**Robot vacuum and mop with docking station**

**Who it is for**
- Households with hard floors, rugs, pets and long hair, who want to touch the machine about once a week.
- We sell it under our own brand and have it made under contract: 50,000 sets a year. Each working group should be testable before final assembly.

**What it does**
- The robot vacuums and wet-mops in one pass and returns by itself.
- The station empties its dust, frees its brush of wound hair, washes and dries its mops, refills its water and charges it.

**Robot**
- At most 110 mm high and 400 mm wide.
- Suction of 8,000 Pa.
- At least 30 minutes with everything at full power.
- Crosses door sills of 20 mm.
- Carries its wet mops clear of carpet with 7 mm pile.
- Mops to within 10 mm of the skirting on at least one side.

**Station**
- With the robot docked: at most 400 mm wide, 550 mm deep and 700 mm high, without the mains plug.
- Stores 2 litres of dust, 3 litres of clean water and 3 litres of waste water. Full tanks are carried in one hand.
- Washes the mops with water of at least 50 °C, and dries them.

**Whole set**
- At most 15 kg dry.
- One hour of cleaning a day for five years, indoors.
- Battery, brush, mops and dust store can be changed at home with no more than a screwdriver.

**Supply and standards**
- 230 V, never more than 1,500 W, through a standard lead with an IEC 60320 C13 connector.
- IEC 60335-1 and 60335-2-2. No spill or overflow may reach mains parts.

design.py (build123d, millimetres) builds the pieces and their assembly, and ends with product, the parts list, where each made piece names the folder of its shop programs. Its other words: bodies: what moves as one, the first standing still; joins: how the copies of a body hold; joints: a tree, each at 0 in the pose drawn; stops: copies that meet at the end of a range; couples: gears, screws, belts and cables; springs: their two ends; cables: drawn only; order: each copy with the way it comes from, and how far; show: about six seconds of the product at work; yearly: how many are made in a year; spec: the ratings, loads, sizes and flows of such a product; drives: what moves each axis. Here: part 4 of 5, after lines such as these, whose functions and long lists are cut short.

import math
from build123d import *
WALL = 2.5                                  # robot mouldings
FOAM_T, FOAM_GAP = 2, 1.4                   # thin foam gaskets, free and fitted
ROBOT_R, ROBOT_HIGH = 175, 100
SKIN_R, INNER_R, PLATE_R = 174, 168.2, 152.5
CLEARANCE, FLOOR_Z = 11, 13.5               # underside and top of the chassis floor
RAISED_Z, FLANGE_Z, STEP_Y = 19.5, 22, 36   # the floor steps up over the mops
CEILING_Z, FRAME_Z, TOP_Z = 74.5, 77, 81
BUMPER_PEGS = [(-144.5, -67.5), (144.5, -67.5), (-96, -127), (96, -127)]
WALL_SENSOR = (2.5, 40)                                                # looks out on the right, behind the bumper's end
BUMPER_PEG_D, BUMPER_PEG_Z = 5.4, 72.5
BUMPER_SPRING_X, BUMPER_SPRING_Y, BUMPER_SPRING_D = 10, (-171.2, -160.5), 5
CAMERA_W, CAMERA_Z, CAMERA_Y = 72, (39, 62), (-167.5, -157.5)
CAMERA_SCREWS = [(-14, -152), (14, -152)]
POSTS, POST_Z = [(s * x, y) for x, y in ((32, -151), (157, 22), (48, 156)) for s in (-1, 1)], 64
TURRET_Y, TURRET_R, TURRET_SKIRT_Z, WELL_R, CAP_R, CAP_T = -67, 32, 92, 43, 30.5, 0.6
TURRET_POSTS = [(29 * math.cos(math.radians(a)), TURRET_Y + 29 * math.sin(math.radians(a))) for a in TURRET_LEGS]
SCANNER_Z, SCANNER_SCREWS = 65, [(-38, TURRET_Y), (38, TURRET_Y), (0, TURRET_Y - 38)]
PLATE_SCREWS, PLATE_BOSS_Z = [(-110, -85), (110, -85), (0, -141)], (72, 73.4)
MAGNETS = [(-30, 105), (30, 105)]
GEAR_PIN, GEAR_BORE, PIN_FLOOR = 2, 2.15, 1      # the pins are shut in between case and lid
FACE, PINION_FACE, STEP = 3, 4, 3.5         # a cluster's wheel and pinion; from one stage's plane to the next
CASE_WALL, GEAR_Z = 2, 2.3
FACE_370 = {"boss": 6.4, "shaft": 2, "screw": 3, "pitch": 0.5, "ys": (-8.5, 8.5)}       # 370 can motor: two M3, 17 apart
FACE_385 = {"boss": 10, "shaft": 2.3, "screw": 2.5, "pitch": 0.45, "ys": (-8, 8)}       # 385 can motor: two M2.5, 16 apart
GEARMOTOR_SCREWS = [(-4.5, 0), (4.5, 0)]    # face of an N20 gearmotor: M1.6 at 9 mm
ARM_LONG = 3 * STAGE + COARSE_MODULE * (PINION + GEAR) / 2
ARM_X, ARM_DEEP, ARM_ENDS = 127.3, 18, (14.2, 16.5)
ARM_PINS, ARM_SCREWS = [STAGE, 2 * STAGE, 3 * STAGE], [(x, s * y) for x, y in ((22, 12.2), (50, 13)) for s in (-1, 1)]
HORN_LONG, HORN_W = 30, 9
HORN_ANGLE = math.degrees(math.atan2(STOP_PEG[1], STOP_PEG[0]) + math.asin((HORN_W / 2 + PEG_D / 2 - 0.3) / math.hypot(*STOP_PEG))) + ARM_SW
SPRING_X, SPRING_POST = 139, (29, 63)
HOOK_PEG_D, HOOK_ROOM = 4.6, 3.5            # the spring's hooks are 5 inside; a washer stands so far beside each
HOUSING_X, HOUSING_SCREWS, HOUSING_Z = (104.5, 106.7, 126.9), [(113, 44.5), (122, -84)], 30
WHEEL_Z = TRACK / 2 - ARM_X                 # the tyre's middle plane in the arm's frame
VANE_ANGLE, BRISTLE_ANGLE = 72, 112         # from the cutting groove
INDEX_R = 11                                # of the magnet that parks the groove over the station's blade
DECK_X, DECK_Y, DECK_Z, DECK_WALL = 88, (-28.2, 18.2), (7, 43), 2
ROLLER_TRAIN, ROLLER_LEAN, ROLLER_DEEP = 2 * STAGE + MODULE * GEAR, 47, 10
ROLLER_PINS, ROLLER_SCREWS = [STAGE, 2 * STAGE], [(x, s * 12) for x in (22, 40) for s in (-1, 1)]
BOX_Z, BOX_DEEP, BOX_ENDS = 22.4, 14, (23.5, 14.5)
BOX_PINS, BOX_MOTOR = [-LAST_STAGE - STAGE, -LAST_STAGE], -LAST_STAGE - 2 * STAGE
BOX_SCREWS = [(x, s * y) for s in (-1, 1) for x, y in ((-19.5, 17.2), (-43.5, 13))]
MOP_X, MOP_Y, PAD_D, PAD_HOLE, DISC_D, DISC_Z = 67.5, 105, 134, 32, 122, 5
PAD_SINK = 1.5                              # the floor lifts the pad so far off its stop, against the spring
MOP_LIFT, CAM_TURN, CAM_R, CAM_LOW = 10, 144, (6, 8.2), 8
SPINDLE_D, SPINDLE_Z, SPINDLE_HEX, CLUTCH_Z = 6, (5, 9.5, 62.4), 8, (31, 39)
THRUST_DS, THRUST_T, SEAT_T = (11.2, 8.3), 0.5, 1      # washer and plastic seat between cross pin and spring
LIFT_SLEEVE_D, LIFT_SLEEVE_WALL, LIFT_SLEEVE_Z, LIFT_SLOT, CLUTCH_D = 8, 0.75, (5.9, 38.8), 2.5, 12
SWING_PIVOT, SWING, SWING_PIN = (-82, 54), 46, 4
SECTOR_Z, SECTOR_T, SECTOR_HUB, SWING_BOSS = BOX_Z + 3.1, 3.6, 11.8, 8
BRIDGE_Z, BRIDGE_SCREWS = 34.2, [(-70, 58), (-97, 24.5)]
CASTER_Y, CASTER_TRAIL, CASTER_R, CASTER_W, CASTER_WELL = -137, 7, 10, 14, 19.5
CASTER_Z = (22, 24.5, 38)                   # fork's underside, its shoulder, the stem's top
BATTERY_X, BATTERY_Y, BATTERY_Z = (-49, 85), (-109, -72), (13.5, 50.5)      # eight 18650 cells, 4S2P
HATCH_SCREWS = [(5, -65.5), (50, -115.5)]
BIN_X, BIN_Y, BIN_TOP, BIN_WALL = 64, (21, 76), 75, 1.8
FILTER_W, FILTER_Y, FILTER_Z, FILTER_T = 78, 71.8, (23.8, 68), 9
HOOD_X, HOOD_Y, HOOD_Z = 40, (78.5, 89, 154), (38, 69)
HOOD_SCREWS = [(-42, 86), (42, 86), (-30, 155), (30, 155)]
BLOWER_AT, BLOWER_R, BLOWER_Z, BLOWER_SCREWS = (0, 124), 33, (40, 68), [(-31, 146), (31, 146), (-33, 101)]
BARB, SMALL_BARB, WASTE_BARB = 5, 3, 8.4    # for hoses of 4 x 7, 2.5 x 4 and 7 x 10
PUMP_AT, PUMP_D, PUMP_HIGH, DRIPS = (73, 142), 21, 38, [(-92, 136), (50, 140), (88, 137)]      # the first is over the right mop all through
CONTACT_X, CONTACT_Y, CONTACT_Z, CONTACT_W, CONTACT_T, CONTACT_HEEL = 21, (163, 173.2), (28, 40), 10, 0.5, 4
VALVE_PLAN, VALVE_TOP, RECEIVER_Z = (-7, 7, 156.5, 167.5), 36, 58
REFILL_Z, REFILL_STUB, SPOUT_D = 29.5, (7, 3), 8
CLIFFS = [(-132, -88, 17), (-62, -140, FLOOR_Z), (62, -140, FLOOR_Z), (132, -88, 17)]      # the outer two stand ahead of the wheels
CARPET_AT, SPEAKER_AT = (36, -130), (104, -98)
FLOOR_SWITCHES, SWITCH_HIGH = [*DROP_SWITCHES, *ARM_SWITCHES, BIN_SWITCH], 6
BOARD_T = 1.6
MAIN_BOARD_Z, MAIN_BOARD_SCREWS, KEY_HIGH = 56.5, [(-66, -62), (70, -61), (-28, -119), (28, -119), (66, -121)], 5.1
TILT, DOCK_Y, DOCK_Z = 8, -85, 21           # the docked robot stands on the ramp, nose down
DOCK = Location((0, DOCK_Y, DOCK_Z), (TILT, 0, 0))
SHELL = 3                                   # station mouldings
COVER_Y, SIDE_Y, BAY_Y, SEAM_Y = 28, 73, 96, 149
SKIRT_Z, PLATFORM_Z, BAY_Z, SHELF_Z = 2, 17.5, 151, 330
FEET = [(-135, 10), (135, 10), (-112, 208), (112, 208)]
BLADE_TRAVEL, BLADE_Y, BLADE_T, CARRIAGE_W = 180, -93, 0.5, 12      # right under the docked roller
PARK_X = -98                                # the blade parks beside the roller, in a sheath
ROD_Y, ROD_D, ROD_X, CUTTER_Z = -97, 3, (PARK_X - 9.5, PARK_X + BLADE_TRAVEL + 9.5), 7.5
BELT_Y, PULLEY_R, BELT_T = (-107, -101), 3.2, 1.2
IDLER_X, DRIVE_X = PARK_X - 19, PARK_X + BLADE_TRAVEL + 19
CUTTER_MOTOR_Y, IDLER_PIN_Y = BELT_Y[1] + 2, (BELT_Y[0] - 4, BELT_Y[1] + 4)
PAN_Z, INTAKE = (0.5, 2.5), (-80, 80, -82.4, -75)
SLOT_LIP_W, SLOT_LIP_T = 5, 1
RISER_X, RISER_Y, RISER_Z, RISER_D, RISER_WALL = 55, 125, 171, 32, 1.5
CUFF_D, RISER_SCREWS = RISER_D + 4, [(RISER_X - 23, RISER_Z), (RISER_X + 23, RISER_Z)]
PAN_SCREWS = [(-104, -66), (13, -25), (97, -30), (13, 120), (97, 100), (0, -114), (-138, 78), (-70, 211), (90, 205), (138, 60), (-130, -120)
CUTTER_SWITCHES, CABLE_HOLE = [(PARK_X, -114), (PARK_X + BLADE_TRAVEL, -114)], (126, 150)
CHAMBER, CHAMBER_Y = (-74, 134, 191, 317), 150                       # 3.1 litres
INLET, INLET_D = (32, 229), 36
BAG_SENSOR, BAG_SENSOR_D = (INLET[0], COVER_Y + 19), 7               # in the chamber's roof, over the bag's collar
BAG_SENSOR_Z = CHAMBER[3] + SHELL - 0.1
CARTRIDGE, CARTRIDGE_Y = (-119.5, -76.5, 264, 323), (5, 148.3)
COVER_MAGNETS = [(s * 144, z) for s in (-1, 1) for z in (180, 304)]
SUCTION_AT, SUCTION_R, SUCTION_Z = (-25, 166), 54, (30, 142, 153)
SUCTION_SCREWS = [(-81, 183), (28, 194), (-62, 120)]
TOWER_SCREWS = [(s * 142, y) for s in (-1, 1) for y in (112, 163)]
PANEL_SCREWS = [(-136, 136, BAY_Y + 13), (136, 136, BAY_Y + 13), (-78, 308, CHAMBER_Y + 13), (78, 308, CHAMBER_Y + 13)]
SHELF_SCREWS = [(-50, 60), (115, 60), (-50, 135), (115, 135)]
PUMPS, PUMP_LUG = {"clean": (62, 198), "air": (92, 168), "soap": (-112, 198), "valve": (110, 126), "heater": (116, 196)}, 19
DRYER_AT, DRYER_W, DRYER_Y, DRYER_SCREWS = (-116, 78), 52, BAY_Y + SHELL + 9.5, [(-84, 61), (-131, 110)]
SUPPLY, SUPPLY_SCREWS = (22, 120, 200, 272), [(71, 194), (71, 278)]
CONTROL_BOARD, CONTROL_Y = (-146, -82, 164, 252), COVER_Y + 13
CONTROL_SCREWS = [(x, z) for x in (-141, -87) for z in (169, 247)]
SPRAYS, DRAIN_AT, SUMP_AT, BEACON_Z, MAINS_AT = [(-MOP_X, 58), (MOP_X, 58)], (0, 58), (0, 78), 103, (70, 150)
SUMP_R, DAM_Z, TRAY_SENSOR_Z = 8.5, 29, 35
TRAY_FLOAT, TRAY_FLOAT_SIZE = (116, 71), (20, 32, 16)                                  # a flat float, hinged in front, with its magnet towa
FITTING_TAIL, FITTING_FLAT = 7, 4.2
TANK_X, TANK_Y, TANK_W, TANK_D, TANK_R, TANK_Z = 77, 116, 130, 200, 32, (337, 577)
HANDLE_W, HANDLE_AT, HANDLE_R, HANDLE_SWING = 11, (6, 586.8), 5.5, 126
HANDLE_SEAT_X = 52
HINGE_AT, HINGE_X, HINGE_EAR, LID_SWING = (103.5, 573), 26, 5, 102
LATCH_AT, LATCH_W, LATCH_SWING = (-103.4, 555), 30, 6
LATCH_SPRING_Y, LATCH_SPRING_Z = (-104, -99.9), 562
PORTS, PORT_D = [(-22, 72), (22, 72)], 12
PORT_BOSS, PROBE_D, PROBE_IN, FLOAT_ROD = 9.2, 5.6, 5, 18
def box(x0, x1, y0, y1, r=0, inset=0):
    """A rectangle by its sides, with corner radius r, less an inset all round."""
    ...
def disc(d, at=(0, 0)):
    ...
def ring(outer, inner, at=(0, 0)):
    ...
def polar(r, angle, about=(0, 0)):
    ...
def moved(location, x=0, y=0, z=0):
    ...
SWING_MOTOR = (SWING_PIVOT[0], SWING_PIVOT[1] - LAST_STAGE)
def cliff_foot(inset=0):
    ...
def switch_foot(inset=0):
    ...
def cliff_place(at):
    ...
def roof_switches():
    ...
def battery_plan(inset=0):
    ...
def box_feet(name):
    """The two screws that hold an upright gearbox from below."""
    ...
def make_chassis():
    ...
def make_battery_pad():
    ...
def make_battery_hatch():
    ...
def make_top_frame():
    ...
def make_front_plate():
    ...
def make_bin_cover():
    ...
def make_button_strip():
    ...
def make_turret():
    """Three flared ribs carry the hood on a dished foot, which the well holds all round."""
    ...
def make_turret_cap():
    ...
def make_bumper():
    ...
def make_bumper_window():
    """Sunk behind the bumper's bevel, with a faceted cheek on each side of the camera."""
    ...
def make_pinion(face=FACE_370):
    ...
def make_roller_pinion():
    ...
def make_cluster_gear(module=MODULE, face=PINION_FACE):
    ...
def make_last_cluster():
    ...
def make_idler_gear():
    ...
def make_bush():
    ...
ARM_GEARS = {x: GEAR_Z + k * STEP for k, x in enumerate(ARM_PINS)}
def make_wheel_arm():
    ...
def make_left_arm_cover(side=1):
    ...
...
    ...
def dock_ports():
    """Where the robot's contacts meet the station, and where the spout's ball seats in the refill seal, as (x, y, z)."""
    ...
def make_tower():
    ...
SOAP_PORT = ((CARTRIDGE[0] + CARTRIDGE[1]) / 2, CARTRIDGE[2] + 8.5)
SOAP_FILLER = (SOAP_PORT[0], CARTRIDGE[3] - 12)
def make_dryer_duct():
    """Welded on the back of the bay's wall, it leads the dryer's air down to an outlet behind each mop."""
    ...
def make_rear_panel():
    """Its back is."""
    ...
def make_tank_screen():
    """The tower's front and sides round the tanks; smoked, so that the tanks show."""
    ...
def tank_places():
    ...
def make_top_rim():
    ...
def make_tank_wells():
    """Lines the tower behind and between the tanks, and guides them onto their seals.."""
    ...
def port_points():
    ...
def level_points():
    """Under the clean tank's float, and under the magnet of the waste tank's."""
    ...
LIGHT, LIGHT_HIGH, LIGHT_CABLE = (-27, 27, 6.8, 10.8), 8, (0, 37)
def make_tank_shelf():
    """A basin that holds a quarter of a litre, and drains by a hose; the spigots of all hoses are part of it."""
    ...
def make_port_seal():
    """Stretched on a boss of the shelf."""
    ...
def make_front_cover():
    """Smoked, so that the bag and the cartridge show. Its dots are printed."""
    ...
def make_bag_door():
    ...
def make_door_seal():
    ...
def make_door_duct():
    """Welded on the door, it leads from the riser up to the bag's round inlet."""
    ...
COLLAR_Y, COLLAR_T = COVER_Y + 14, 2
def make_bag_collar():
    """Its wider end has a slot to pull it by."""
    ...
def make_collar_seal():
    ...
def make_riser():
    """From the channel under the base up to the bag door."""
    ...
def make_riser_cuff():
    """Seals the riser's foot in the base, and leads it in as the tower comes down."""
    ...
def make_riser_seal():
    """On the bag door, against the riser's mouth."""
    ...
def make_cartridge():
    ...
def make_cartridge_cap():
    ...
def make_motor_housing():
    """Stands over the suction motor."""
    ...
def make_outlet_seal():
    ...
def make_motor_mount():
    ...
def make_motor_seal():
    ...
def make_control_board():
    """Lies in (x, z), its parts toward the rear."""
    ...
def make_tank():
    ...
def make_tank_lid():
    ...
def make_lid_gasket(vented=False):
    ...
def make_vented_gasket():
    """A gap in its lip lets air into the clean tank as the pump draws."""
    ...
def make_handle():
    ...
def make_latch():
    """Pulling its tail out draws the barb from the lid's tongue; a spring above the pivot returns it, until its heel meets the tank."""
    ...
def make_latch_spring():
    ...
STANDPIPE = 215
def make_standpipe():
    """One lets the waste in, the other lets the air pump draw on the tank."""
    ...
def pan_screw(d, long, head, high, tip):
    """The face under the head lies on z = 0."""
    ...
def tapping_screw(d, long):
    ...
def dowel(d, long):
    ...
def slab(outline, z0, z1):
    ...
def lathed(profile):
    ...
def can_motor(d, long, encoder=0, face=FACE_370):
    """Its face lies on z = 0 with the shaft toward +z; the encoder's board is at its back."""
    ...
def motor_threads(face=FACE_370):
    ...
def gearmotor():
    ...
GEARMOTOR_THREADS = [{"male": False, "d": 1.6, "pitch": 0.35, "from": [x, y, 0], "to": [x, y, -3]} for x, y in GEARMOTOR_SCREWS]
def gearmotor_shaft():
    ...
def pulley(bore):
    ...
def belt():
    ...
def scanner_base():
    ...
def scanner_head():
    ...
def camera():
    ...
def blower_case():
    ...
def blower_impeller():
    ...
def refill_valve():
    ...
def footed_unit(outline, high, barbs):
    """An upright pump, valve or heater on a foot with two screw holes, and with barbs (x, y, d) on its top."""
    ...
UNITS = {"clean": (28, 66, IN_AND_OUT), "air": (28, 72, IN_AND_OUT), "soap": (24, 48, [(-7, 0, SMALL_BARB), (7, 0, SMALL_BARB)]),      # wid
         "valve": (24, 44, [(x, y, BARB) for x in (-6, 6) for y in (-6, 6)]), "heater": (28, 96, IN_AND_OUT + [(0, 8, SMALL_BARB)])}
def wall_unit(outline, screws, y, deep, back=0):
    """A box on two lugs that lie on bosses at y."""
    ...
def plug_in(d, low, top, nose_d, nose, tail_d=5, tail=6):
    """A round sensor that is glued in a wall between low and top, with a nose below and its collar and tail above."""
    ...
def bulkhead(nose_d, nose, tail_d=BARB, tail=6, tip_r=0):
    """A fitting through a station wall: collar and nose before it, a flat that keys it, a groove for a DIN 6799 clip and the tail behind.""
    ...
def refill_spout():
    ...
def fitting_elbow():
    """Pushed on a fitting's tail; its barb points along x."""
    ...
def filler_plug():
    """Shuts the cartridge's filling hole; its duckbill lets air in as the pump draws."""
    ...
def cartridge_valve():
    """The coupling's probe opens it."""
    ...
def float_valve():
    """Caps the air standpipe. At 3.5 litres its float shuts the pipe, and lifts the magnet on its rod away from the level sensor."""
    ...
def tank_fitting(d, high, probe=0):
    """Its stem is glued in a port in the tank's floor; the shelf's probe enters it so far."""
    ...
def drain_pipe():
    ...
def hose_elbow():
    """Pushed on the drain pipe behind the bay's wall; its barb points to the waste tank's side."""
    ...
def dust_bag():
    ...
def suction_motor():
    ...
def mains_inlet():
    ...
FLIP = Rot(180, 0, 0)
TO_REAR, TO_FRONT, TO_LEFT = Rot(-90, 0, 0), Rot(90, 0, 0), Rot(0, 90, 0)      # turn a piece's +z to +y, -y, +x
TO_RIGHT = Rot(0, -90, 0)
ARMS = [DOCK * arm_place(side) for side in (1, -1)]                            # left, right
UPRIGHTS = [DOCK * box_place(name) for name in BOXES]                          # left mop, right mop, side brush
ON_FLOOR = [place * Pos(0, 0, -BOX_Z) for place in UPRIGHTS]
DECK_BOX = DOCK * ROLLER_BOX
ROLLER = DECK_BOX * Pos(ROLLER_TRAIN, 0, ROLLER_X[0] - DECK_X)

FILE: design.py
PARKED = ROLLER * Rot(0, 0, ROLLER_LEAN - 90 - TILT)                           # a groove faces the station's blade
MOTORS = ARMS + [place * Pos(BOX_MOTOR, 0, BOX_DEEP + CASE_WALL) * FLIP for place in UPRIGHTS]
ARM_MOTOR = DOCK * Location((*SWING_MOTOR, BRIDGE_Z + 2)) * FLIP
SECTOR = DOCK * Pos(*SWING_PIVOT, SECTOR_Z)
ARM_SPRING = SECTOR * Pos(0, 0, SECTOR_T + 0.1)
FLAP_SPRING = DOCK * Pos(*FLAP_AT, FLAP_POST_Z - LEAF_T)
HOOK_ENDS = [end for s, arm, outward in zip((1, -1), ARMS, (TO_LEFT, TO_RIGHT))       # of the pegs that the wheel springs hang on
             for end in (arm * Pos(*polar(HORN_LONG, s * HORN_ANGLE), SPRING_X - ARM_X - HOOK_ROOM) * FLIP, DOCK * Pos(s * (SPRING_X + HOOK_ROOM), *SPRING_POST) * outward)]
CUTTER_MOTOR = Pos(DRIVE_X, CUTTER_MOTOR_Y, CUTTER_Z) * TO_FRONT
CARRIAGE = Pos(PARK_X, 0, 0)
UNDER_TROUGH = -SHELL * math.cos(math.radians(TILT)) - SLOT_LIP_T
SLOT_LIPS = DOCK * Pos(0, SLOT_Y + (UNDER_TROUGH + SLOT_LIP_T / 2) * LEAN, UNDER_TROUGH)
ELBOWS = [Pos(x, BAY_Y, z) * TO_REAR * Rot(0, 0, turn) for (x, z), turn in zip(SPRAYS + [dock_ports()[2][::2]], (-90, 0, 0))]
CASTER = DOCK * Pos(0, CASTER_Y, 0)
TANKS = tank_places()                                                          # waste, clean


def between(a, b):
    """Places a coil spring from a to b."""
    return Plane(a, z_dir=Vector(b) - Vector(a)).location


def at_each(frame, points, z, turn=Rot()):
    return [frame * Pos(*p[:2], z) * turn for p in points]


def on_wall(points, y, turn=TO_REAR):
    return [Pos(p[0], y, p[1]) * turn for p in points]


if __name__ == "__main__":
    here = Location()
    small, long_small, big = tapping_screw(2.2, 6.5), tapping_screw(2.2, 9.5), tapping_screw(2.9, 9.5)
    cluster, last_cluster, pinion, bush = make_cluster_gear(), make_last_cluster(), make_pinion(), make_bush()
    wheel_arm, wheel_gear, wheel_hub, tyre, wheel_spring = make_wheel_arm(), make_wheel_gear(), make_wheel_hub(), make_tyre(), make_wheel_spring()
    gearbox, mop_lid, spindle, mop_disc, mop_pad, mop_spring = make_gearbox(), make_mop_lid(), make_spindle(), make_mop_disc(), make_mop_pad(), make_mop_spring()
    tank, tank_lid, handle, latch = make_tank(), make_tank_lid(), make_handle(), make_latch()
    wheel_motor, brush_motor, motor_shaft = can_motor(24.4, 31, 6), can_motor(24.4, 31), slab(disc(2), -28.9, 6.5)
    motor_screw, magnet, switch = pan_screw(3, 5, 5.6, 2.4, 0.3), dowel(6, 2), slab(switch_foot(), 0, SWITCH_HIGH)
    bristles, contact, port_seal, standpipe, bumper_spring = make_bristle_row(), make_charging_contact(), make_port_seal(), make_standpipe(), make_bumper_spring()
    contact_pin, nozzle, clip = bulkhead(6, BAY_Y - dock_ports()[0][1] - 0.45), bulkhead(5, 4, tail=FITTING_TAIL), slab(ring(16, 8) - box(0, 9, -3.5, 3.5), 0, 1)
    lift_sleeve, latch_spring, small_magnet = make_lift_sleeve(), make_latch_spring(), dowel(4, 2)
    thrust_washer, spring_seat, slot_lip = make_thrust_washer(), make_spring_seat(), make_slot_lip()
    washer, level_sensor = slab(ring(7, 3.2), 0, 0.5), plug_in(10, 0, SHELL, 8, 2.5)
    waste, clean = TANKS
    assembly = Compound(children=[
        here * make_base(),  # Base-1
        here * make_ramp(),  # Ramp-1
        *[p * lathed([(0, 0), (5, 0), (4.2, -3), (0, -3)]) for p in at_each(here, FEET, 3)],  # Foot
        DOCK * make_intake_seal(),  # Intake seal-1
        *[SLOT_LIPS * Rot(0, 0, a) * slot_lip for a in (0, 180)],  # Slot lip
        here * make_duct_cover(),  # Duct cover-1
        Pos(0, 0, PAN_Z[1]) * make_channel_seal(),  # Channel seal-1
        *[p * small for p in at_each(here, PAN_SCREWS, PAN_Z[0] + 2.2, FLIP)],  # Duct screw
        Pos(ROD_X[0], ROD_Y, CUTTER_Z) * TO_LEFT * dowel(ROD_D, ROD_X[1] - ROD_X[0]),  # Guide rod-1
        CARRIAGE * make_carriage(),  # Carriage-1
        CARRIAGE * Pos(0, BLADE_Y + BLADE_T, 0) * TO_FRONT * make_blade(),  # Blade-1
        *[CARRIAGE * p * small for p in on_wall(BLADE_SCREWS, BLADE_Y + BLADE_T)],  # Blade screw
        CUTTER_MOTOR * gearmotor(),  # Cutter motor-1
        CUTTER_MOTOR * gearmotor_shaft(),  # Cutter motor shaft-1
        CUTTER_MOTOR * Pos(0, 0, 1) * pulley(d_shaft(3)),  # Drive pulley-1
        Pos(IDLER_X, BELT_Y[1] + 1, CUTTER_Z) * TO_FRONT * pulley(disc(3.06)),  # Idler pulley-1
        Pos(IDLER_X, IDLER_PIN_Y[1], CUTTER_Z) * TO_FRONT * dowel(3, 14),  # Idler pin-1
        here * belt(),  # Belt-1
        *[p * switch for p in at_each(here, CUTTER_SWITCHES, PAN_Z[1])],  # Cutter switch
        here * make_wash_tray(),  # Wash tray-1
        Pos(*SUMP_AT, TRAY_FLOOR) * make_strainer(),  # Strainer-1
        Pos(*TRAY_FLOAT, TRAY_FLOOR) * slab(float_foot(), 0, TRAY_FLOAT_SIZE[2]),  # Tray float-1
        Pos(*SUCTION_AT, PLATFORM_Z) * make_motor_mount(),  # Motor mount-1
        Pos(*SUCTION_AT, 0) * suction_motor(),  # Suction motor-1
        Pos(*SUCTION_AT, SUCTION_Z[1] - 4) * make_motor_seal(),  # Motor seal-1
        Pos(*SUCTION_AT, 0) * slab(ring(100, 69), PLATFORM_Z + 3, 66),  # Exhaust filter-1
        here * make_motor_housing(),  # Motor housing-1
        Pos(0, CHAMBER_Y + SHELL + 3.6, 0) * TO_FRONT * make_outlet_seal(),  # Outlet seal-1
        *[p * big for p in at_each(here, SUCTION_SCREWS, PLATFORM_Z + WALL)],  # Motor housing screw
        Pos(*PUMPS["clean"], PLATFORM_Z) * footed_unit(*UNITS["clean"]),  # Clean water pump-1
        Pos(*PUMPS["air"], PLATFORM_Z) * footed_unit(*UNITS["air"]),  # Air pump-1
        Pos(*PUMPS["soap"], PLATFORM_Z) * footed_unit(*UNITS["soap"]),  # Detergent pump-1
        Pos(*PUMPS["valve"], PLATFORM_Z) * footed_unit(*UNITS["valve"]),  # Diverter valve-1
        Pos(*PUMPS["heater"], PLATFORM_Z) * footed_unit(*UNITS["heater"]),  # Water heater-1
        *[p * big for name in PUMPS for p in at_each(here, pump_screws(name), PLATFORM_Z + WALL)],  # Pump screw
        here * make_tower(),  # Tower-1
        *[p * big for p in at_each(here, TOWER_SCREWS, PLATFORM_Z + SHELL)],  # Tower screw
        here * make_riser(),  # Riser-1
        *[p * big for p in on_wall(RISER_SCREWS, CONTROL_Y + WALL)],  # Riser screw
        Pos(RISER_X, RISER_Y, PLATFORM_Z) * make_riser_cuff(),  # Riser cuff-1
        *[Pos(x, BAY_Y, z) * TO_REAR * contact_pin for x, y, z in dock_ports()[:2]],  # Contact pin
        Pos(0, BAY_Y, dock_ports()[2][2]) * TO_REAR * refill_spout(),  # Refill spout-1
        *[p * nozzle for p in on_wall(SPRAYS, BAY_Y)],  # Spray nozzle
        *[p * fitting_elbow() for p in ELBOWS],  # Fitting elbow
        *[p * Rot(0, 0, 90) * clip for p in on_wall([(x, z) for x, y, z in dock_ports()] + SPRAYS, BAY_Y + SHELL) + on_wall([SOAP_PORT], CHAMBER_Y + SHELL)],  # Fitting clip
        Pos(0, BAY_Y, BEACON_Z) * TO_REAR * plug_in(10, 0, SHELL, 8, 1),  # Beacon-1
        Pos(*BAG_SENSOR, BAG_SENSOR_Z) * plug_in(BAG_SENSOR_D, -SHELL, 0, 5, 0.2, 3, 2.5),  # Bag sensor-1
        here * drain_pipe(),  # Drain pipe-1
        here * hose_elbow(),  # Hose elbow-1
        here * make_dryer_duct(),  # Dryer duct-1
        here * wall_unit(Location(DRYER_AT) * box(-DRYER_W / 2, DRYER_W / 2, -DRYER_W / 2, DRYER_W / 2, 5), DRYER_SCREWS, DRYER_Y, 44),  # Dryer-1

        *[p * big for p in on_wall(DRYER_SCREWS, DRYER_Y + WALL)],  # Dryer screw
        here * wall_unit(box(*SUPPLY, 3), SUPPLY_SCREWS, CHAMBER_Y + 13, 22, 8),  # Mains unit-1
        *[p * big for p in on_wall(SUPPLY_SCREWS, CHAMBER_Y + 13 + WALL)],  # Mains unit screw
        Pos(0, CONTROL_Y, 0) * TO_REAR * make_control_board(),  # Control board-1
        *[p * big for p in on_wall(CONTROL_SCREWS, CONTROL_Y + BOARD_T)],  # Control board screw
        Pos(SOAP_PORT[0], CHAMBER_Y, SOAP_PORT[1]) * TO_REAR * bulkhead(4, 8, SMALL_BARB, 10),  # Detergent coupling-1
        here * make_tank_shelf(),  # Tank shelf-1
        *[p * washer for p in at_each(here, SHELF_SCREWS, SHELF_Z + SHELL)],  # Shelf washer
        *[p * big for p in at_each(here, SHELF_SCREWS, SHELF_Z + SHELL + 0.5)],  # Shelf screw
        *[p * port_seal for p in at_each(here, port_points()[:2] + port_points()[3:], SHELF_Z + SHELL)],  # Port seal
        *[p * level_sensor for p in at_each(here, level_points(), SHELF_Z + SHELL, FLIP) + on_wall([(TRAY_FLOAT[0], TRAY_SENSOR_Z)], BAY_Y)],  # Level sensor
        Pos(0, LIGHT[3], SHELF_Z + SHELL) * TO_FRONT * slab(box(*LIGHT[:2], 0, LIGHT_HIGH, LIGHT_HIGH / 2 - 0.1), 0, LIGHT[3] - LIGHT[2]),  # Status light-1
        here * make_tank_wells(),  # Tank wells-1
        here * make_tank_screen(),  # Tank screen-1
        here * make_top_rim(),  # Top rim-1
        here * make_rear_panel(),  # Rear panel-1
        *[Pos(x, y + WALL, z) * TO_REAR * big for x, z, y in PANEL_SCREWS],  # Panel screw
        here * mains_inlet(),  # Mains inlet-1
        here * make_cartridge(),  # Cartridge-1
        here * make_cartridge_cap(),  # Cartridge cap-1
        Pos(SOAP_PORT[0], CARTRIDGE_Y[1], SOAP_PORT[1]) * TO_FRONT * cartridge_valve(),  # Cartridge valve-1
        Pos(SOAP_FILLER[0], CARTRIDGE_Y[1], SOAP_FILLER[1]) * TO_FRONT * filler_plug(),  # Filler plug-1
        here * make_bag_door(),  # Bag door-1
        here * make_door_seal(),  # Door seal-1
        Pos(RISER_X, COVER_Y, RISER_Z) * TO_REAR * make_riser_seal(),  # Riser seal-1
        here * make_door_duct(),  # Door duct-1
        here * dust_bag(),  # Dust bag-1
        Pos(INLET[0], COLLAR_Y + COLLAR_T, INLET[1]) * TO_FRONT * make_bag_collar(),  # Bag collar-1
        Pos(INLET[0], COLLAR_Y, INLET[1]) * TO_FRONT * make_collar_seal(),  # Collar seal-1
        here * make_front_cover(),  # Front cover-1
        *[p * small_magnet for y in (COVER_Y, COVER_Y - 2) for p in on_wall(COVER_MAGNETS, y)],  # Front magnet
        waste * tank,  # Waste tank-1
        clean * tank,  # Clean tank-1
        waste * tank_lid,  # Waste lid-1
        clean * tank_lid,  # Clean lid-1
        waste * make_lid_gasket(),  # Lid gasket-1
        clean * make_vented_gasket(),  # Vented gasket-1
        *[p * handle for p in TANKS],  # Handle
        *[p * latch for p in TANKS],  # Latch
        *[p * Pos(0, LATCH_SPRING_Y[0], LATCH_SPRING_Z) * TO_REAR * latch_spring for p in TANKS],  # Latch spring
        *[p * Pos(x, *HANDLE_AT) * TO_LEFT * dowel(3, 16) for p in TANKS for x in (-HANDLE_SEAT_X - 16, HANDLE_SEAT_X)],  # Handle pin
        *[p * Pos(x, *HINGE_AT) * TO_LEFT * dowel(2, HINGE_EAR + 3) for p in TANKS for x in (-HINGE_X - HINGE_EAR, HINGE_X - 3)],  # Hinge pin
        *[p * Pos(-18, *LATCH_AT) * TO_LEFT * dowel(2, 36) for p in TANKS],  # Latch pin
        *[p * standpipe for p in at_each(waste, PORTS, TANK_Z[0])],  # Standpipe
        waste * Pos(*PORTS[1], TANK_Z[0] + STANDPIPE) * float_valve(),  # Waste float-1
        clean * Pos(*PORTS[0], TANK_Z[0]) * tank_fitting(26, 42),  # Clean float-1
        clean * Pos(*PORTS[1], TANK_Z[0]) * tank_fitting(20, 27, PROBE_IN),  # Tank valve-1

        DOCK * make_chassis(),  # Chassis-1
        DOCK * make_battery_hatch(),  # Battery hatch-1
        *[p * small for p in at_each(DOCK, HATCH_SCREWS, CLEARANCE + 1.2, FLIP)],  # Hatch screw
        DOCK * slab(battery_plan(), *BATTERY_Z),  # Battery-1
        DOCK * Pos(0, 0, BATTERY_Z[1]) * make_battery_pad(),  # Battery pad-1
        *[DOCK * cliff_place(at) * Pos(0, 0, at[2]) * slab(cliff_foot(), 0, 7) for at in CLIFFS],  # Cliff sensor
        *[DOCK * Location((x, y, z), (0, 0, angle)) * switch for x, y, z, angle in FLOOR_SWITCHES],  # Floor switch
        DOCK * Pos(*CARPET_AT, FLOOR_Z) * dowel(14, 11),  # Carpet sensor-1
        DOCK * Pos(*SPEAKER_AT, FLOOR_Z) * lathed([(0, 0), (14, 0), (14, 3.5), (7, 5), (7, 8), (0, 8)]),  # Speaker-1
        DOCK * Pos(*PUMP_AT, FLANGE_Z) * lathed([(0, 0), (PUMP_D / 2, 0), (PUMP_D / 2, 16), (7.7, 16), (7.7, PUMP_HIGH), (0, PUMP_HIGH)]),  # Mop pump-1
        DOCK * refill_valve(),  # Refill valve-1
        DOCK * Pos(0, VALVE_PLAN[3], REFILL_Z) * TO_REAR * make_refill_seal(),  # Refill seal-1
        *[DOCK * Pos(s * CONTACT_X, CONTACT_Y[0], CONTACT_Z[0]) * contact for s in (-1, 1)],  # Charging contact
        *[DOCK * Pos(s * CONTACT_X, CONTACT_Y[0], CONTACT_Z[0] + CONTACT_T) * small for s in (-1, 1)],  # Contact screw
        CASTER * make_caster_fork(),  # Caster fork-1
        CASTER * Pos(0, CASTER_TRAIL, CASTER_R) * TO_LEFT * make_caster_wheel(),  # Caster wheel-1
        CASTER * Pos(-10, CASTER_TRAIL, CASTER_R) * TO_LEFT * dowel(3, 20),  # Caster pin-1
        CASTER * Pos(0, 0, CASTER_Z[2]) * slab(ring(9, 4.3), 0, 0.8),  # Caster washer-1
        CASTER * Pos(0, 0, CASTER_Z[2] + 0.8) * big,  # Caster screw-1

        *[p * wheel_arm for p in ARMS],  # Wheel arm
        ARMS[0] * make_left_arm_cover(),  # Left arm cover-1
        ARMS[1] * make_right_arm_cover(),  # Right arm cover-1
        *[p * wheel_motor for p in ARMS],  # Wheel motor
        *[p * motor_shaft for p in ARMS],  # Wheel motor shaft
        *[p * brush_motor for p in MOTORS[2:]],  # Brush motor
        *[p * motor_shaft for p in MOTORS[2:]],  # Brush motor shaft
        *[p * Pos(0, y, CASE_WALL) * motor_screw for p in MOTORS for y in FACE_370["ys"]],  # Motor screw
        *[p * Pos(0, 0, GEAR_Z + 0.1) * pinion for p in MOTORS],  # Motor pinion
        DECK_BOX * can_motor(27.7, 38, face=FACE_385),  # Roller motor-1
        DECK_BOX * slab(disc(FACE_385["shaft"]), -35.9, 6.5),  # Roller motor shaft-1
        *[DECK_BOX * Pos(0, y, CASE_WALL) * pan_screw(2.5, 5, 5, 2.1, 0.3) for y in FACE_385["ys"]],  # Roller motor screw
        DECK_BOX * Pos(0, 0, GEAR_Z + 0.1) * make_roller_pinion(),  # Roller pinion-1
        *[p * Pos(x, 0, ARM_GEARS[x]) * cluster for p in ARMS for x in ARM_PINS[:2]],  # Cluster gear
        *[p * Pos(x, 0, z + FACE + PINION_FACE) * FLIP * cluster for p in UPRIGHTS for x, z in BOX_GEARS.items()],  # Cluster gear
        DECK_BOX * Pos(ROLLER_PINS[0], 0, GEAR_Z) * cluster,  # Cluster gear-11
        *[p * Pos(ARM_PINS[2], 0, ARM_GEARS[ARM_PINS[2]]) * last_cluster for p in ARMS],  # Last cluster
        *[p * Pos(x, 0, PIN_FLOOR) * dowel(GEAR_PIN, ARM_DEEP) for p in ARMS for x in ARM_PINS],  # Arm gear pin
        *[p * Pos(x, 0, PIN_FLOOR) * dowel(GEAR_PIN, BOX_DEEP) for p in UPRIGHTS for x in BOX_PINS],  # Box gear pin
        *[DECK_BOX * Pos(x, 0, PIN_FLOOR) * dowel(GEAR_PIN, ROLLER_DEEP) for x in ROLLER_PINS],  # Roller gear pin
        *[p * bush for p in [arm * Pos(ARM_LONG, 0, 0) for arm in ARMS] + UPRIGHTS + [DECK_BOX * Pos(ROLLER_TRAIN, 0, 0)]],  # Bush
        *[p * small for arm in ARMS for p in at_each(arm, ARM_SCREWS, ARM_DEEP + CASE_WALL)],  # Gearbox screw
        *[p * small for case in UPRIGHTS for p in at_each(case, BOX_SCREWS, BOX_DEEP + CASE_WALL)],  # Gearbox screw
        *[p * small for p in at_each(DECK_BOX, ROLLER_SCREWS, ROLLER_DEEP + CASE_WALL)],  # Gearbox screw
        *[p * Pos(ARM_LONG, 0, 0) * wheel_gear for p in ARMS],  # Wheel gear
        *[p * Pos(ARM_LONG, 0, 0) * wheel_hub for p in ARMS],  # Wheel hub
        *[p * Pos(ARM_LONG, 0, 0) * tyre for p in ARMS],  # Tyre
        *[p * Pos(ARM_LONG, 0, WHEEL_Z - 2.5) * FLIP * big for p in ARMS],  # Wheel screw
        DOCK * make_left_wheel_housing(),  # Left wheel housing-1
        DOCK * make_right_wheel_housing(),  # Right wheel housing-1
        *[DOCK * between(*spring_ends(s)) * wheel_spring for s in (1, -1)],  # Wheel spring
        *[p * washer for p in HOOK_ENDS],  # Hook washer
        *[p * Pos(0, 0, 0.5) * small for p in HOOK_ENDS],  # Hook screw
        *[DOCK * Pos(s * x, y, HOUSING_Z + WALL) * big for s in (1, -1) for x, y in HOUSING_SCREWS],  # Housing screw

        *[p * gearbox for p in UPRIGHTS[::2]],  # Gearbox
        UPRIGHTS[1] * make_mop_arm(),  # Mop arm-1
        *[p * long_small for name in ("left mop", "side brush") for p in at_each(DOCK, box_feet(name), RAISED_Z, FLIP)],  # Gearbox foot screw
        *[p * mop_lid for p in UPRIGHTS[:2]],  # Mop lid
        UPRIGHTS[2] * make_brush_lid(),  # Brush lid-1
        UPRIGHTS[0] * make_left_mop_gear(),  # Left mop gear-1
        UPRIGHTS[1] * make_right_mop_gear(),  # Right mop gear-1
        *[p * spindle for p in ON_FLOOR[:2]],  # Spindle
        *[p * Pos(-8, 0, CAM_LOW + 1) * TO_LEFT * slab(ring(2, 1.2) - box(-0.1, 0.1, 0, 2), 0, 16) for p in UPRIGHTS[:2]],  # Cross pin
        *[p * Pos(0, 0, THRUST_Z) * thrust_washer for p in UPRIGHTS[:2]],  # Thrust washer
        *[p * Pos(0, 0, THRUST_Z + THRUST_T) * spring_seat for p in UPRIGHTS[:2]],  # Spring seat
        *[p * Pos(0, 0, MOP_SPRING_Z) * mop_spring for p in UPRIGHTS[:2]],  # Mop spring
        *[p * lift_sleeve for p in UPRIGHTS[:2]],  # Lift sleeve
        *[p * slab(ring(CLUTCH_D, LIFT_SLEEVE_D + 0.04), *CLUTCH_Z) for p in UPRIGHTS[:2]],  # Clutch
        *[p * mop_disc for p in ON_FLOOR[:2]],  # Mop disc
        *[p * Pos(0, 0, -PAD_SINK) * mop_pad for p in ON_FLOOR[:2]],  # Mop pad
        *[p * Pos(0, 0, DISC_Z - 2) * magnet for p in ON_FLOOR[:2]],  # Disc magnet
        SECTOR * make_arm_sector(),  # Arm sector-1
        ARM_SPRING * make_arm_spring(),  # Arm spring-1
        DOCK * make_arm_bridge(),  # Arm bridge-1
        DOCK * Pos(*SWING_PIVOT, RAISED_Z + 0.1) * dowel(SWING_PIN, 24),  # Arm pin-1
        *[p * small for p in at_each(DOCK, BRIDGE_SCREWS, BRIDGE_Z + 2)],  # Bridge screw
        ARM_MOTOR * gearmotor(),  # Arm motor-1
        ARM_MOTOR * gearmotor_shaft(),  # Arm motor shaft-1
        *[p * pan_screw(1.6, 4, 3.2, 1.3, 0.2) for p in at_each(ARM_MOTOR, GEARMOTOR_SCREWS, 2)],  # Arm motor screw
        ARM_MOTOR * Pos(0, 0, 5.8) * Rot(0, 0, -90) * make_arm_pinion(),  # Arm pinion-1
        UPRIGHTS[2] * make_brush_gear(),  # Brush gear-1
        ON_FLOOR[2] * make_brush_hub(),  # Brush hub-1
        ON_FLOOR[2] * make_brush_arms(),  # Brush arms-1
        ON_FLOOR[2] * Pos(0, 0, BRUSH_HUB_Z[0]) * FLIP * small,  # Brush screw-1

        DOCK * make_roller_deck(),  # Roller deck-1
        DOCK * make_roller_guard(),  # Roller guard-1
        DOCK * Pos(0, DECK_Y[1] + 4.7, 0) * TO_FRONT * make_mouth_seal(),  # Mouth seal-1
        DECK_BOX * make_roller_gearbox(),  # Roller gearbox-1
        DECK_BOX * make_roller_lid(),  # Roller lid-1
        *[p * small for p in at_each(DECK_BOX, ROLLER_LUGS, 1.5)],  # Deck screw
        DECK_BOX * Pos(ROLLER_PINS[1], 0, GEAR_Z + STEP) * make_idler_gear(),  # Idler gear-1
        DECK_BOX * Pos(ROLLER_TRAIN, 0, 0) * make_roller_gear(),  # Roller gear-1
        ROLLER * make_roller_core(),  # Roller core-1
        PARKED * make_roller_blades(),  # Roller blades-1
        *[PARKED * Rot(0, 0, BRISTLE_ANGLE + a) * bristles for a in (0, 180)],  # Bristle row
        PARKED * make_idle_plug(),  # Idle plug-1
        PARKED * Pos(-INDEX_R, 0, 0) * small_magnet,  # Index magnet-1
        DOCK * Pos(-DECK_X, *INDEX_AT) * TO_RIGHT * plug_in(5, -4, 0, 4, 0.4, 3, 2.5),  # Index sensor-1
        ROLLER * Pos(0, 0, ROLLER_LONG) * FLIP * make_drive_plug(),  # Drive plug-1
        ROLLER * Pos(0, 0, -4.6) * slab(ring(5.6, 4), 0, 4),  # Bearing inner ring-1
        ROLLER * Pos(0, 0, -4.6) * slab(ring(9, 6), 0, 4),  # Bearing outer ring-1
        ROLLER * make_bearing_cap(),  # Bearing cap-1

        DOCK * make_blower_duct(),  # Blower duct-1
        *[p * long_small for p in at_each(DOCK, HOOD_SCREWS, RAISED_Z, FLIP)],  # Blower duct screw
        DOCK * Pos(0, HOOD_Y[0] + 1.2, 0) * TO_FRONT * make_suction_seal(),  # Suction seal-1
        DOCK * Pos(*BLOWER_AT, BLOWER_Z[0] - FOAM_GAP) * make_blower_seal(),  # Blower seal-1
        DOCK * blower_case(),  # Blower-1
        DOCK * Pos(*BLOWER_AT, 0) * blower_impeller(),  # Impeller-1
        *[p * small for p in at_each(DOCK, BLOWER_SCREWS, BLOWER_Z[0] + 7.5)],  # Blower screw
        DOCK * make_water_tank(),  # Water tank-1
        DOCK * make_water_tank_lid(),  # Water tank lid-1
        DOCK * Pos(0, 0, MAIN_BOARD_Z) * make_main_board(),  # Main board-1
        *[p * big for p in at_each(DOCK, MAIN_BOARD_SCREWS, MAIN_BOARD_Z + BOARD_T)],  # Main board screw
        DOCK * make_bin(),  # Bin-1
        DOCK * make_bin_lid(),  # Bin lid-1
        DOCK * make_bin_gasket(),  # Bin gasket-1
        DOCK * Pos(*FLAP_AT, BIN_TOP - FLAP_T) * make_bin_flap(),  # Bin flap-1
        FLAP_SPRING * make_flap_spring(),  # Flap spring-1
        *[p * tapping_screw(2.2, 4.5) for p in at_each(FLAP_SPRING, FLAP_POSTS, 0, FLIP)],  # Flap screw
        DOCK * Pos(0, FILTER_Y + 3, 0) * TO_FRONT * make_filter_seal(),  # Filter seal-1
        DOCK * slab(box(-FILTER_W / 2, FILTER_W / 2, FILTER_Y - FILTER_T, FILTER_Y), *FILTER_Z),  # Bin filter-1

        DOCK * make_top_frame(),  # Top frame-1
        *[p * big for p in at_each(DOCK, POSTS, POST_Z - WALL, FLIP)],  # Frame screw
        DOCK * make_turret(),  # Turret-1
        DOCK * Pos(0, TURRET_Y, ROBOT_HIGH - CAP_T) * make_turret_cap(),  # Turret cap-1
        *[p * long_small for p in at_each(DOCK, TURRET_POSTS, CEILING_Z, FLIP)],  # Turret screw
        DOCK * scanner_base(),  # Scanner-1
        DOCK * scanner_head(),  # Scanner head-1
        *[p * small for p in at_each(DOCK, SCANNER_SCREWS, SCANNER_Z, FLIP)],  # Scanner screw
        DOCK * camera(),  # Camera-1
        *[p * small for p in at_each(DOCK, CAMERA_SCREWS, CAMERA_Z[1], FLIP)],  # Camera screw
        *[DOCK * p * Pos(0, 0, CEILING_Z) * FLIP * switch for p in roof_switches()],  # Roof switch
        DOCK * Pos(2.4 - INNER_R, *WALL_SENSOR) * TO_LEFT * plug_in(7, -2, 0, 5, 0.2, 6, 4),  # Wall sensor-1
        DOCK * Pos(0, SKIN_R - 2.85, RECEIVER_Z) * TO_FRONT * plug_in(7, -2, 0, 5, 0.3, 6, 4),  # Docking receiver-1
        *[p * magnet for z in (FRAME_Z - 2, FRAME_Z) for p in at_each(DOCK, MAGNETS, z)],  # Cover magnet
        DOCK * make_bumper(),  # Bumper-1
        DOCK * make_bumper_window(),  # Bumper window-1
        *[p * slab(ring(9, 3.2), 0, 0.8) for p in at_each(DOCK, BUMPER_PEGS, BUMPER_PEG_Z, FLIP)],  # Bumper washer
        *[p * small for p in at_each(DOCK, BUMPER_PEGS, BUMPER_PEG_Z - 0.8, FLIP)],  # Bumper screw
        *[DOCK * Pos(s * BUMPER_SPRING_X, BUMPER_SPRING_Y[0], FLANGE_Z + BUMPER_SPRING_D / 2) * TO_REAR * bumper_spring for s in (-1, 1)],  # Bumper spring
        DOCK * make_button_strip(),  # Button strip-1
        DOCK * make_front_plate(),  # Front plate-1
        *[p * small for p in at_each(DOCK, PLATE_SCREWS, PLATE_BOSS_Z[0], FLIP)],  # Plate screw
        DOCK * make_bin_cover(),  # Bin cover-1
    ])


# ---------------------------------------------------------------- the product
def made(material, finish, *names, folder=None, **more):
    return {name: {"folder": folder or name.lower().replace(" ", "_"), "material": material, "finish": finish, **more} for name in names}


STAINLESS = {"finish": "stainless steel", "material": "stainless steel"}


def bought(what, *names, **more):
    return {name: {"bought": what, **more} for name in names}


def unit(what, finish, material, grams, *names, **more):
    return bought(what, *names, finish=finish, material=material, grams=grams, **more)


def knurled_pin(d, long, name):
    return bought(f"pin {d} x {long}, knurled at one end", name, **STAINLESS)


def n(name, *numbers):
    """Copies by their numbers."""
    return [f"{name}-{k}" for k in numbers]


def first(*names):
    return [name + "-1" for name in names]


def run(name, start, count):
    return n(name, *range(start, start + count))


def way(frame, x=0, y=0, z=0):
    return [round(v, 5) for v in Vector(moved(frame, x, y, z)) - frame.position]


def put(copies, comes_from=None, travel=40, **more):
    copies = [copies] if isinstance(copies, str) else copies
    return {"put": copies, **({"from": comes_from, "travel": travel} if comes_from else {}), **more}


def group(name, *steps):
    return {"group": name, "steps": list(steps)}


def joined(kind, host, *copies):
    return [[copy, host, kind] for copy in copies]


BLACK, GREY, TEAL, WHITE = "#19191b plastic", "#5c5c5f plastic", "#12b5c4 plastic", "#ece9e0 plastic"
PIECES = {
    **made("ABS V0", "#4a4a4d plastic", "Base"), **made("ABS V0", "#2c2c2e plastic", "Duct cover", "Tank shelf"), **made("ABS", "#2c2c2e plastic", "Ramp"), **made("ABS", GREY, "Tank wells"),
    **made("ABS V0", GREY, "Tower", "Rear panel"), **made("ABS", BLACK, "Top rim", "Handle", "Latch"),
    **made("ABS", "#404044 clear", "Tank screen"), **made("ABS", "#2a2a2c clear", "Front cover"),

    **made("ABS", "#909092 clear", "Bag door"), **made("ABS", "#d8d8d8 plastic", "Door duct"),
    **made("ABS", "#7a5644 plastic", "Waste tank", folder="tank"), **made("ABS", "#00b4d0 plastic", "Clean tank", folder="tank"),
    **made("ABS", "#48484b plastic", "Waste lid", folder="tank_lid"), **made("ABS", "#3f6b6e plastic", "Clean lid", folder="tank_lid"),
    **made("PP", "#e4e4e4 plastic", "Cartridge", "Cartridge cap"), **made("PP", "#2c2c2e plastic", "Wash tray", "Strainer"),
    **made("ABS V0", BLACK, "Motor housing", "Dryer duct"), **made("PP", BLACK, "Riser"), **made("PVC", "grey plastic", "Standpipe"),
    **made("silicone", "dark grey rubber", "Port seal", "Lid gasket", "Vented gasket", "Door seal", "Riser cuff", "Bin gasket", "Bin flap", "Refill seal"),
    **made("foam", "black foam", "Mouth seal", "Suction seal", "Filter seal", "Blower seal", "Battery pad", "Channel seal", "Riser seal", "Outlet seal", "Motor seal"),
    **made("rubber EPDM", "black rubber", "Motor mount", "Collar seal", "Intake seal", "Slot lip"),
    **made("card", "#b87a34 card", "Bag collar"), **made("stainless steel 420", "stainless steel", "Blade", "Lift sleeve"), **made("FR4", "green", "Main board", "Control board"),
    **made("PC-ABS", BLACK, "Chassis", "Battery hatch"), **made("PC-ABS", "#303033 plastic", "Bumper"), **made("ABS", "#2a2a2d plastic", "Top frame", "Turret"),
    **made("PC", "#b4b6b9 plastic", "Front plate", "Bin cover"), **made("PC", "#0c0c0e plastic", "Bumper window"), **made("silicone", "#27566b rubber", "Button strip"),
    **made("aluminium 5052-H32", "aluminium", "Turret cap"), **made("phosphor bronze", "nickel", "Charging contact"), **made("sintered bronze", "bronze", "Bush"),
    **made("acetal (POM)", WHITE, "Motor pinion", "Roller pinion", "Spring seat", "Cluster gear", "Last cluster", "Idler gear", "Wheel gear", "Roller gear", "Brush gear", "Left mop gear", "Right mop gear", "Arm pinion", "Carriage"),
    **made("PA6-GF30", BLACK, "Wheel arm", "Left arm cover", "Right arm cover", "Gearbox", "Mop arm", "Arm sector", "Mop lid", "Brush lid", "Roller gearbox", "Roller lid", "Arm bridge", "Caster fork"),
    **made("acetal (POM)", BLACK, "Left wheel housing", "Right wheel housing", "Wheel hub", "Caster wheel"), **made("acetal (POM)", TEAL, "Brush hub", "Bearing cap"),
    **made("TPU", "black rubber", "Tyre", "Brush arms"), **made("TPE", "#12b5c4 rubber", "Roller blades"), **made("felt", "#3aa9bd felt", "Mop pad"),
    **made("ABS", BLACK, "Roller deck", "Mop disc", "Blower duct"), **made("ABS", TEAL, "Roller guard", "Roller core", "Idle plug", "Drive plug"), **made("ABS", "#a0a0a4 clear", "Bin", "Bin lid"),
    **made("PP", "#d8d8e0 clear", "Water tank", "Water tank lid"), **made("stainless steel 430", "stainless steel", "Spindle"),      # ferritic, so that the disc's magnet holds
    **made("stainless steel 304", "stainless steel", "Wheel spring", "Mop spring", "Bumper spring", "Latch spring", "Arm spring", "Thrust washer"),
    **made("stainless spring steel 301", "stainless steel", "Flap spring", flexible=True),

    **bought("TAPPING 2.2x6.5", "Blade screw", "Contact screw", "Bumper screw", "Plate screw", "Hook screw"), **bought("TAPPING 2.2x9.5", "Gearbox foot screw", "Blower duct screw", "Turret screw"),
    **bought("TAPPING 2.2x6.5", "Duct screw", "Hatch screw", "Gearbox screw", "Bridge screw", "Brush screw", "Deck screw", "Blower screw", "Scanner screw", "Camera screw"),
    **bought("TAPPING 2.9x9.5", "Motor housing screw", "Pump screw", "Tower screw", "Dryer screw", "Mains unit screw", "Control board screw", "Shelf screw", "Panel screw", "Riser screw",
             "Caster screw", "Wheel screw", "Housing screw", "Main board screw", "Frame screw"),
    **bought("TAPPING 2.2x4.5", "Flap screw"), **bought("ISO7045 M3x5", "Motor screw"), **bought("ISO7045 M2.5x5", "Roller motor screw"), **bought("ISO7045 M1.6x4", "Arm motor screw"),
    **bought("ISO7089 M3", "Hook washer"), **bought("ISO7089 M4", "Caster washer"), **unit("large washer ISO 7093 3", "zinc steel", "steel", 0.35, "Bumper washer"), **bought("FOOT 10x3", "Foot"),
    **bought("ISO2338 2x18", "Arm gear pin"), **bought("ISO2338 2x14", "Box gear pin"), **bought("ISO2338 2x10", "Roller gear pin"),
    **bought("MAGNET 4x2", "Front magnet", "Index magnet"), **bought("NYLON M3", "Shelf washer"),
    **bought("ISO2338 3x14", "Idler pin", **STAINLESS), **bought("DIN6799 8", "Fitting clip", **STAINLESS),      # A2, as they sit by the wash bay
    **knurled_pin(3, 16, "Handle pin"), **knurled_pin(4, 24, "Arm pin"), **knurled_pin(2, 8, "Hinge pin"), **knurled_pin(2, 36, "Latch pin"), **knurled_pin(3, 20, "Caster pin"),
    **bought("MAGNET 6x2", "Disc magnet", "Cover magnet"), **bought("BEARING 684", "Bearing inner ring", "Bearing outer ring"),
    **unit("slotted spring pin ISO 8752 2 x 16, stainless", "stainless steel", "stainless steel", 0.3, "Cross pin"),
    **unit("one-way needle clutch 8 x 12 x 8", "steel", "steel", 2.6, "Clutch"), **unit("ground stainless shaft 3 x 199", "stainless steel", "stainless steel", 11, "Guide rod"),
    **unit("DC motor 370, 14.4 V 5 W, knurled shaft, with magnetic encoder", "zinc steel", "steel", 56, "Wheel motor", threads=motor_threads()),
    **unit("DC motor 370, 14.4 V 5 W, knurled shaft, with magnetic encoder", "steel", "steel", 1, "Wheel motor shaft"),
    **unit("DC motor 370, 14.4 V 6 W, knurled shaft", "zinc steel", "steel", 51, "Brush motor", threads=motor_threads()), **unit("DC motor 370, 14.4 V 6 W, knurled shaft", "steel", "steel", 1, "Brush motor shaft"),
    **unit("DC motor 385, 14.4 V 12 W, knurled shaft", "zinc steel", "steel", 80, "Roller motor", threads=motor_threads(FACE_385)), **unit("DC motor 385, 14.4 V 12 W, knurled shaft", "steel", "steel", 1, "Roller motor shaft"),
    **unit("geared motor N20, 12 V 1 W, 200:1", "brass", "steel", 9, "Arm motor", threads=GEARMOTOR_THREADS), **unit("geared motor N20, 12 V 1 W, 200:1", "steel", "steel", 1, "Arm motor shaft"),
    **unit("geared motor N20, 12 V 1 W, 100:1", "brass", "steel", 9, "Cutter motor"), **unit("geared motor N20, 12 V 1 W, 100:1", "steel", "steel", 1, "Cutter motor shaft"),
    **unit("GT2 pulley, 12 teeth, D bore 3", "aluminium", "aluminium", 1, "Drive pulley"), **unit("GT2 idler, 12 teeth, bore 3", "aluminium", "aluminium", 1, "Idler pulley"),
    **unit("GT2 toothed belt 460 x 6", "black rubber", "rubber", 3, "Belt"), **unit("nylon bristle strip", "black plastic", "PA6", 4, "Bristle row"),
    **unit("laser scanner with its spin motor, 360 degrees, 5 V 2 W", BLACK, "ABS", 95, "Scanner"), **unit("laser scanner with its spin motor, 360 degrees, 5 V 2 W", "#0f8c9c plastic", "ABS", 45, "Scanner head"),
    **unit("blower with brushless motor and driver, 14.4 V 60 W, 8000 Pa", "#c8c8c4 plastic", "ABS", 165, "Blower"), **unit("blower with brushless motor and driver, 14.4 V 60 W, 8000 Pa", WHITE, "PA6", 25, "Impeller"),
    **unit("camera module with line lasers, fill light, recognition processor and Wi-Fi, 5 V 3 W", "#38383c plastic", "PC", 32, "Camera"),
    **unit("Li-ion pack 14.4 V 5200 mAh, 4S2P 18650, with protection board, 10 A fuse, thermistor and plug", "#2a5fd0 plastic", "PVC", 420, "Battery"),
    **unit("infrared cliff sensor 3.3 V", BLACK, "PC", 2, "Cliff sensor"), **unit("reflective optical switch 3.3 V, range 4 mm", BLACK, "PC", 0.5, "Floor switch", "Roof switch", "Cutter switch"),
    **unit("ultrasonic carpet sensor 3.3 V", "aluminium", "aluminium", 4, "Carpet sensor"), **unit("speaker 28 mm, 8 ohm 1 W", "zinc steel", "steel", 8, "Speaker"),
    **unit("peristaltic pump with two channels, 12 V 2 W", WHITE, "PP", 32, "Mop pump"), **unit("refill check valve", WHITE, "ABS", 3, "Refill valve"), **unit("infrared receiver and sender 3.3 V", BLACK, "PC", 1, "Docking receiver"),
    **unit("infrared wall sensor 3.3 V", BLACK, "PC", 1, "Wall sensor"), **unit("Hall switch 3.3 V", BLACK, "PC", 0.3, "Index sensor"),
    **unit("infrared proximity switch 3.3 V, range 30 mm", BLACK, "PC", 1, "Bag sensor"),
    **unit("pleated HEPA filter 78 x 44 x 9", "white", "ABS", 12, "Bin filter"), **unit("nonwoven dust bag, 3 litres", "#d9cfae plastic", "fabric", 20, "Dust bag"),
    **unit("vacuum motor 230 V 700 W with thermal cut-out", "zinc steel", "steel", 1050, "Suction motor"), **unit("exhaust filter ring, open-cell foam", "dark grey foam", "foam", 8, "Exhaust filter"),
    **unit("diaphragm water pump 20 V 6 W", WHITE, "PP", 110, "Clean water pump"), **unit("diaphragm air pump 20 V 8 W", WHITE, "PP", 120, "Air pump"),
    **unit("peristaltic dosing pump 20 V 2 W", WHITE, "PP", 55, "Detergent pump"), **unit("twin solenoid valve, both ways normally closed, 20 V 3 W each", BLACK, "PP", 60, "Diverter valve"),
    **unit("flow heater 230 V 1100 W with thermistor, thermostat and thermal fuse, insulated", "aluminium", "aluminium", 190, "Water heater"),
    **unit("drying fan 20 V 3 W with PTC heater 40 W, thermostat and thermal fuse", BLACK, "PBT", 110, "Dryer"),
    **unit("mains unit: power supply 230 V to 20 V 90 W with fuse, cut-off relay and changeover relay behind it, enclosed", BLACK, "PC", 290, "Mains unit"), **unit("IEC C14 inlet 230 V 10 A", BLACK, "PA6", 14, "Mains inlet"),
    **unit("sprung charging pin 20 V 3 A, stroke 4", "nickel", "brass", 5, "Contact pin"), **unit("sprung refill spout with ball nose, stroke 4", WHITE, "PP", 2, "Refill spout"), **unit("spray nozzle", BLACK, "PP", 1, "Spray nozzle"),
    **unit("infrared beacon with receiver 3.3 V", BLACK, "PC", 1, "Beacon"), **unit("drain elbow, 8 mm bore", "dark grey rubber", "silicone", 3, "Drain pipe"), **unit("LED bar 3.3 V", "#2fe0e0 plastic", "PC", 3, "Status light"),
    **unit("push-on elbow, 10 mm to a barb of 8.4", WHITE, "PP", 1.5, "Hose elbow"), **unit("push-on elbow, 5 mm to a barb of 5", WHITE, "PP", 0.5, "Fitting elbow"),
    **unit("filler plug with duckbill vent", "white rubber", "silicone", 0.8, "Filler plug"), **unit("valve coupling", WHITE, "PP", 1, "Detergent coupling", "Cartridge valve"), **unit("Hall level sensor 3.3 V", BLACK, "PC", 1, "Level sensor"),
    **unit("float shut-off valve with magnet rod", WHITE, "PVC", 18, "Waste float"), **unit("caged magnet float", WHITE, "ABS", 8, "Clean float"),
    **unit("caged magnet float 20 x 32 x 16, hinged", WHITE, "PP", 2, "Tray float"), **unit("push-open tank valve with mesh filter", WHITE, "ABS", 5, "Tank valve"),
}

UP, DOWN, FRONT, REAR, LEFT, RIGHT = way(DOCK, z=1), way(DOCK, z=-1), way(DOCK, y=-1), way(DOCK, y=1), [1, 0, 0], [-1, 0, 0]      # the robot's
ABOVE, BELOW, AHEAD, BEHIND = [0, 0, 1], [0, 0, -1], [0, -1, 0], [0, 1, 0]                                                        # the station's
BODIES, JOINTS, COUPLES, DRIVES, JOINS, STOPS, SPRINGS, GROUPS = {"station": [], "robot": []}, [], [], [], [], [], [], []


def joint(name, kind, on, copies, at, axis, **more):
    BODIES[name] = copies
    JOINTS.append({"name": name, "type": kind, "on": on, "moves": name, "at": list(at), "axis": axis, **more})


def stop(name, at, *copies):
    STOPS.append({"joint": name, "at": at, "between": list(copies)})


def gear_train(name, on, frame, output, stages, motor, after=None, **rating):
    """Hinges and meshes from the output back to the motor. output: (x, copies, teeth); stages: (x, copies, pinion, gear)."""
    x, copies, count = output
    joint(name, "hinge", on, copies, moved(frame, x), way(frame, z=1), **({"after": after} if after else {}))
    last, last_gear = name, copies[0]
    for k, (x, copies, small_teeth, large_teeth) in enumerate(stages):
        shaft = f"{name} motor" if k == len(stages) - 1 else f"{name} gear {len(stages) - 1 - k}"
        joint(shaft, "hinge", on, copies, moved(frame, x), way(frame, z=1))
        COUPLES.append({"follows": shaft, "drive": last, "ratio": -count / small_teeth, "between": [copies[0], last_gear]})
        last, last_gear, count = shaft, copies[0], large_teeth
    JOINS.append([*stages[-1][1], "press"])
    DRIVES.append({"joint": name, "by": [motor, stages[-1][1][1]], **rating})


def fit_motor(k, motor, shaft, outside, inside, screw="Motor screw", gear="Motor pinion"):
    return [put([motor, shaft], outside, 45), put(run(screw, 2 * k - 1, 2), inside), put(f"{gear}-{k}", inside)]


ROLL_OUT = 330
MOPS_UP = {"left mop lift": CAM_TURN, "right mop lift": -CAM_TURN}
OUT = {**MOPS_UP, "robot.slide": ROLL_OUT}
ON_THE_FLOOR = {**OUT, "robot.turn": -TILT}
RESTING = CAM_TURN * PAD_SINK / MOP_LIFT
MOPPING = {**ON_THE_FLOOR, "left mop lift": RESTING, "right mop lift": -RESTING}
RAMP_FOOT = moved(DOCK, 0, -DOCK_Z / math.sin(math.radians(TILT)))
joint("robot", "turn-slide", "station", [], RAMP_FOOT, AHEAD, about=LEFT, range={"slide": [0, ROLL_OUT], "turn": [-TILT, 0]},
      comes_out=True, lifts_off=True, after=OUT, holds_by=["Tyre-1", "Base-1"])
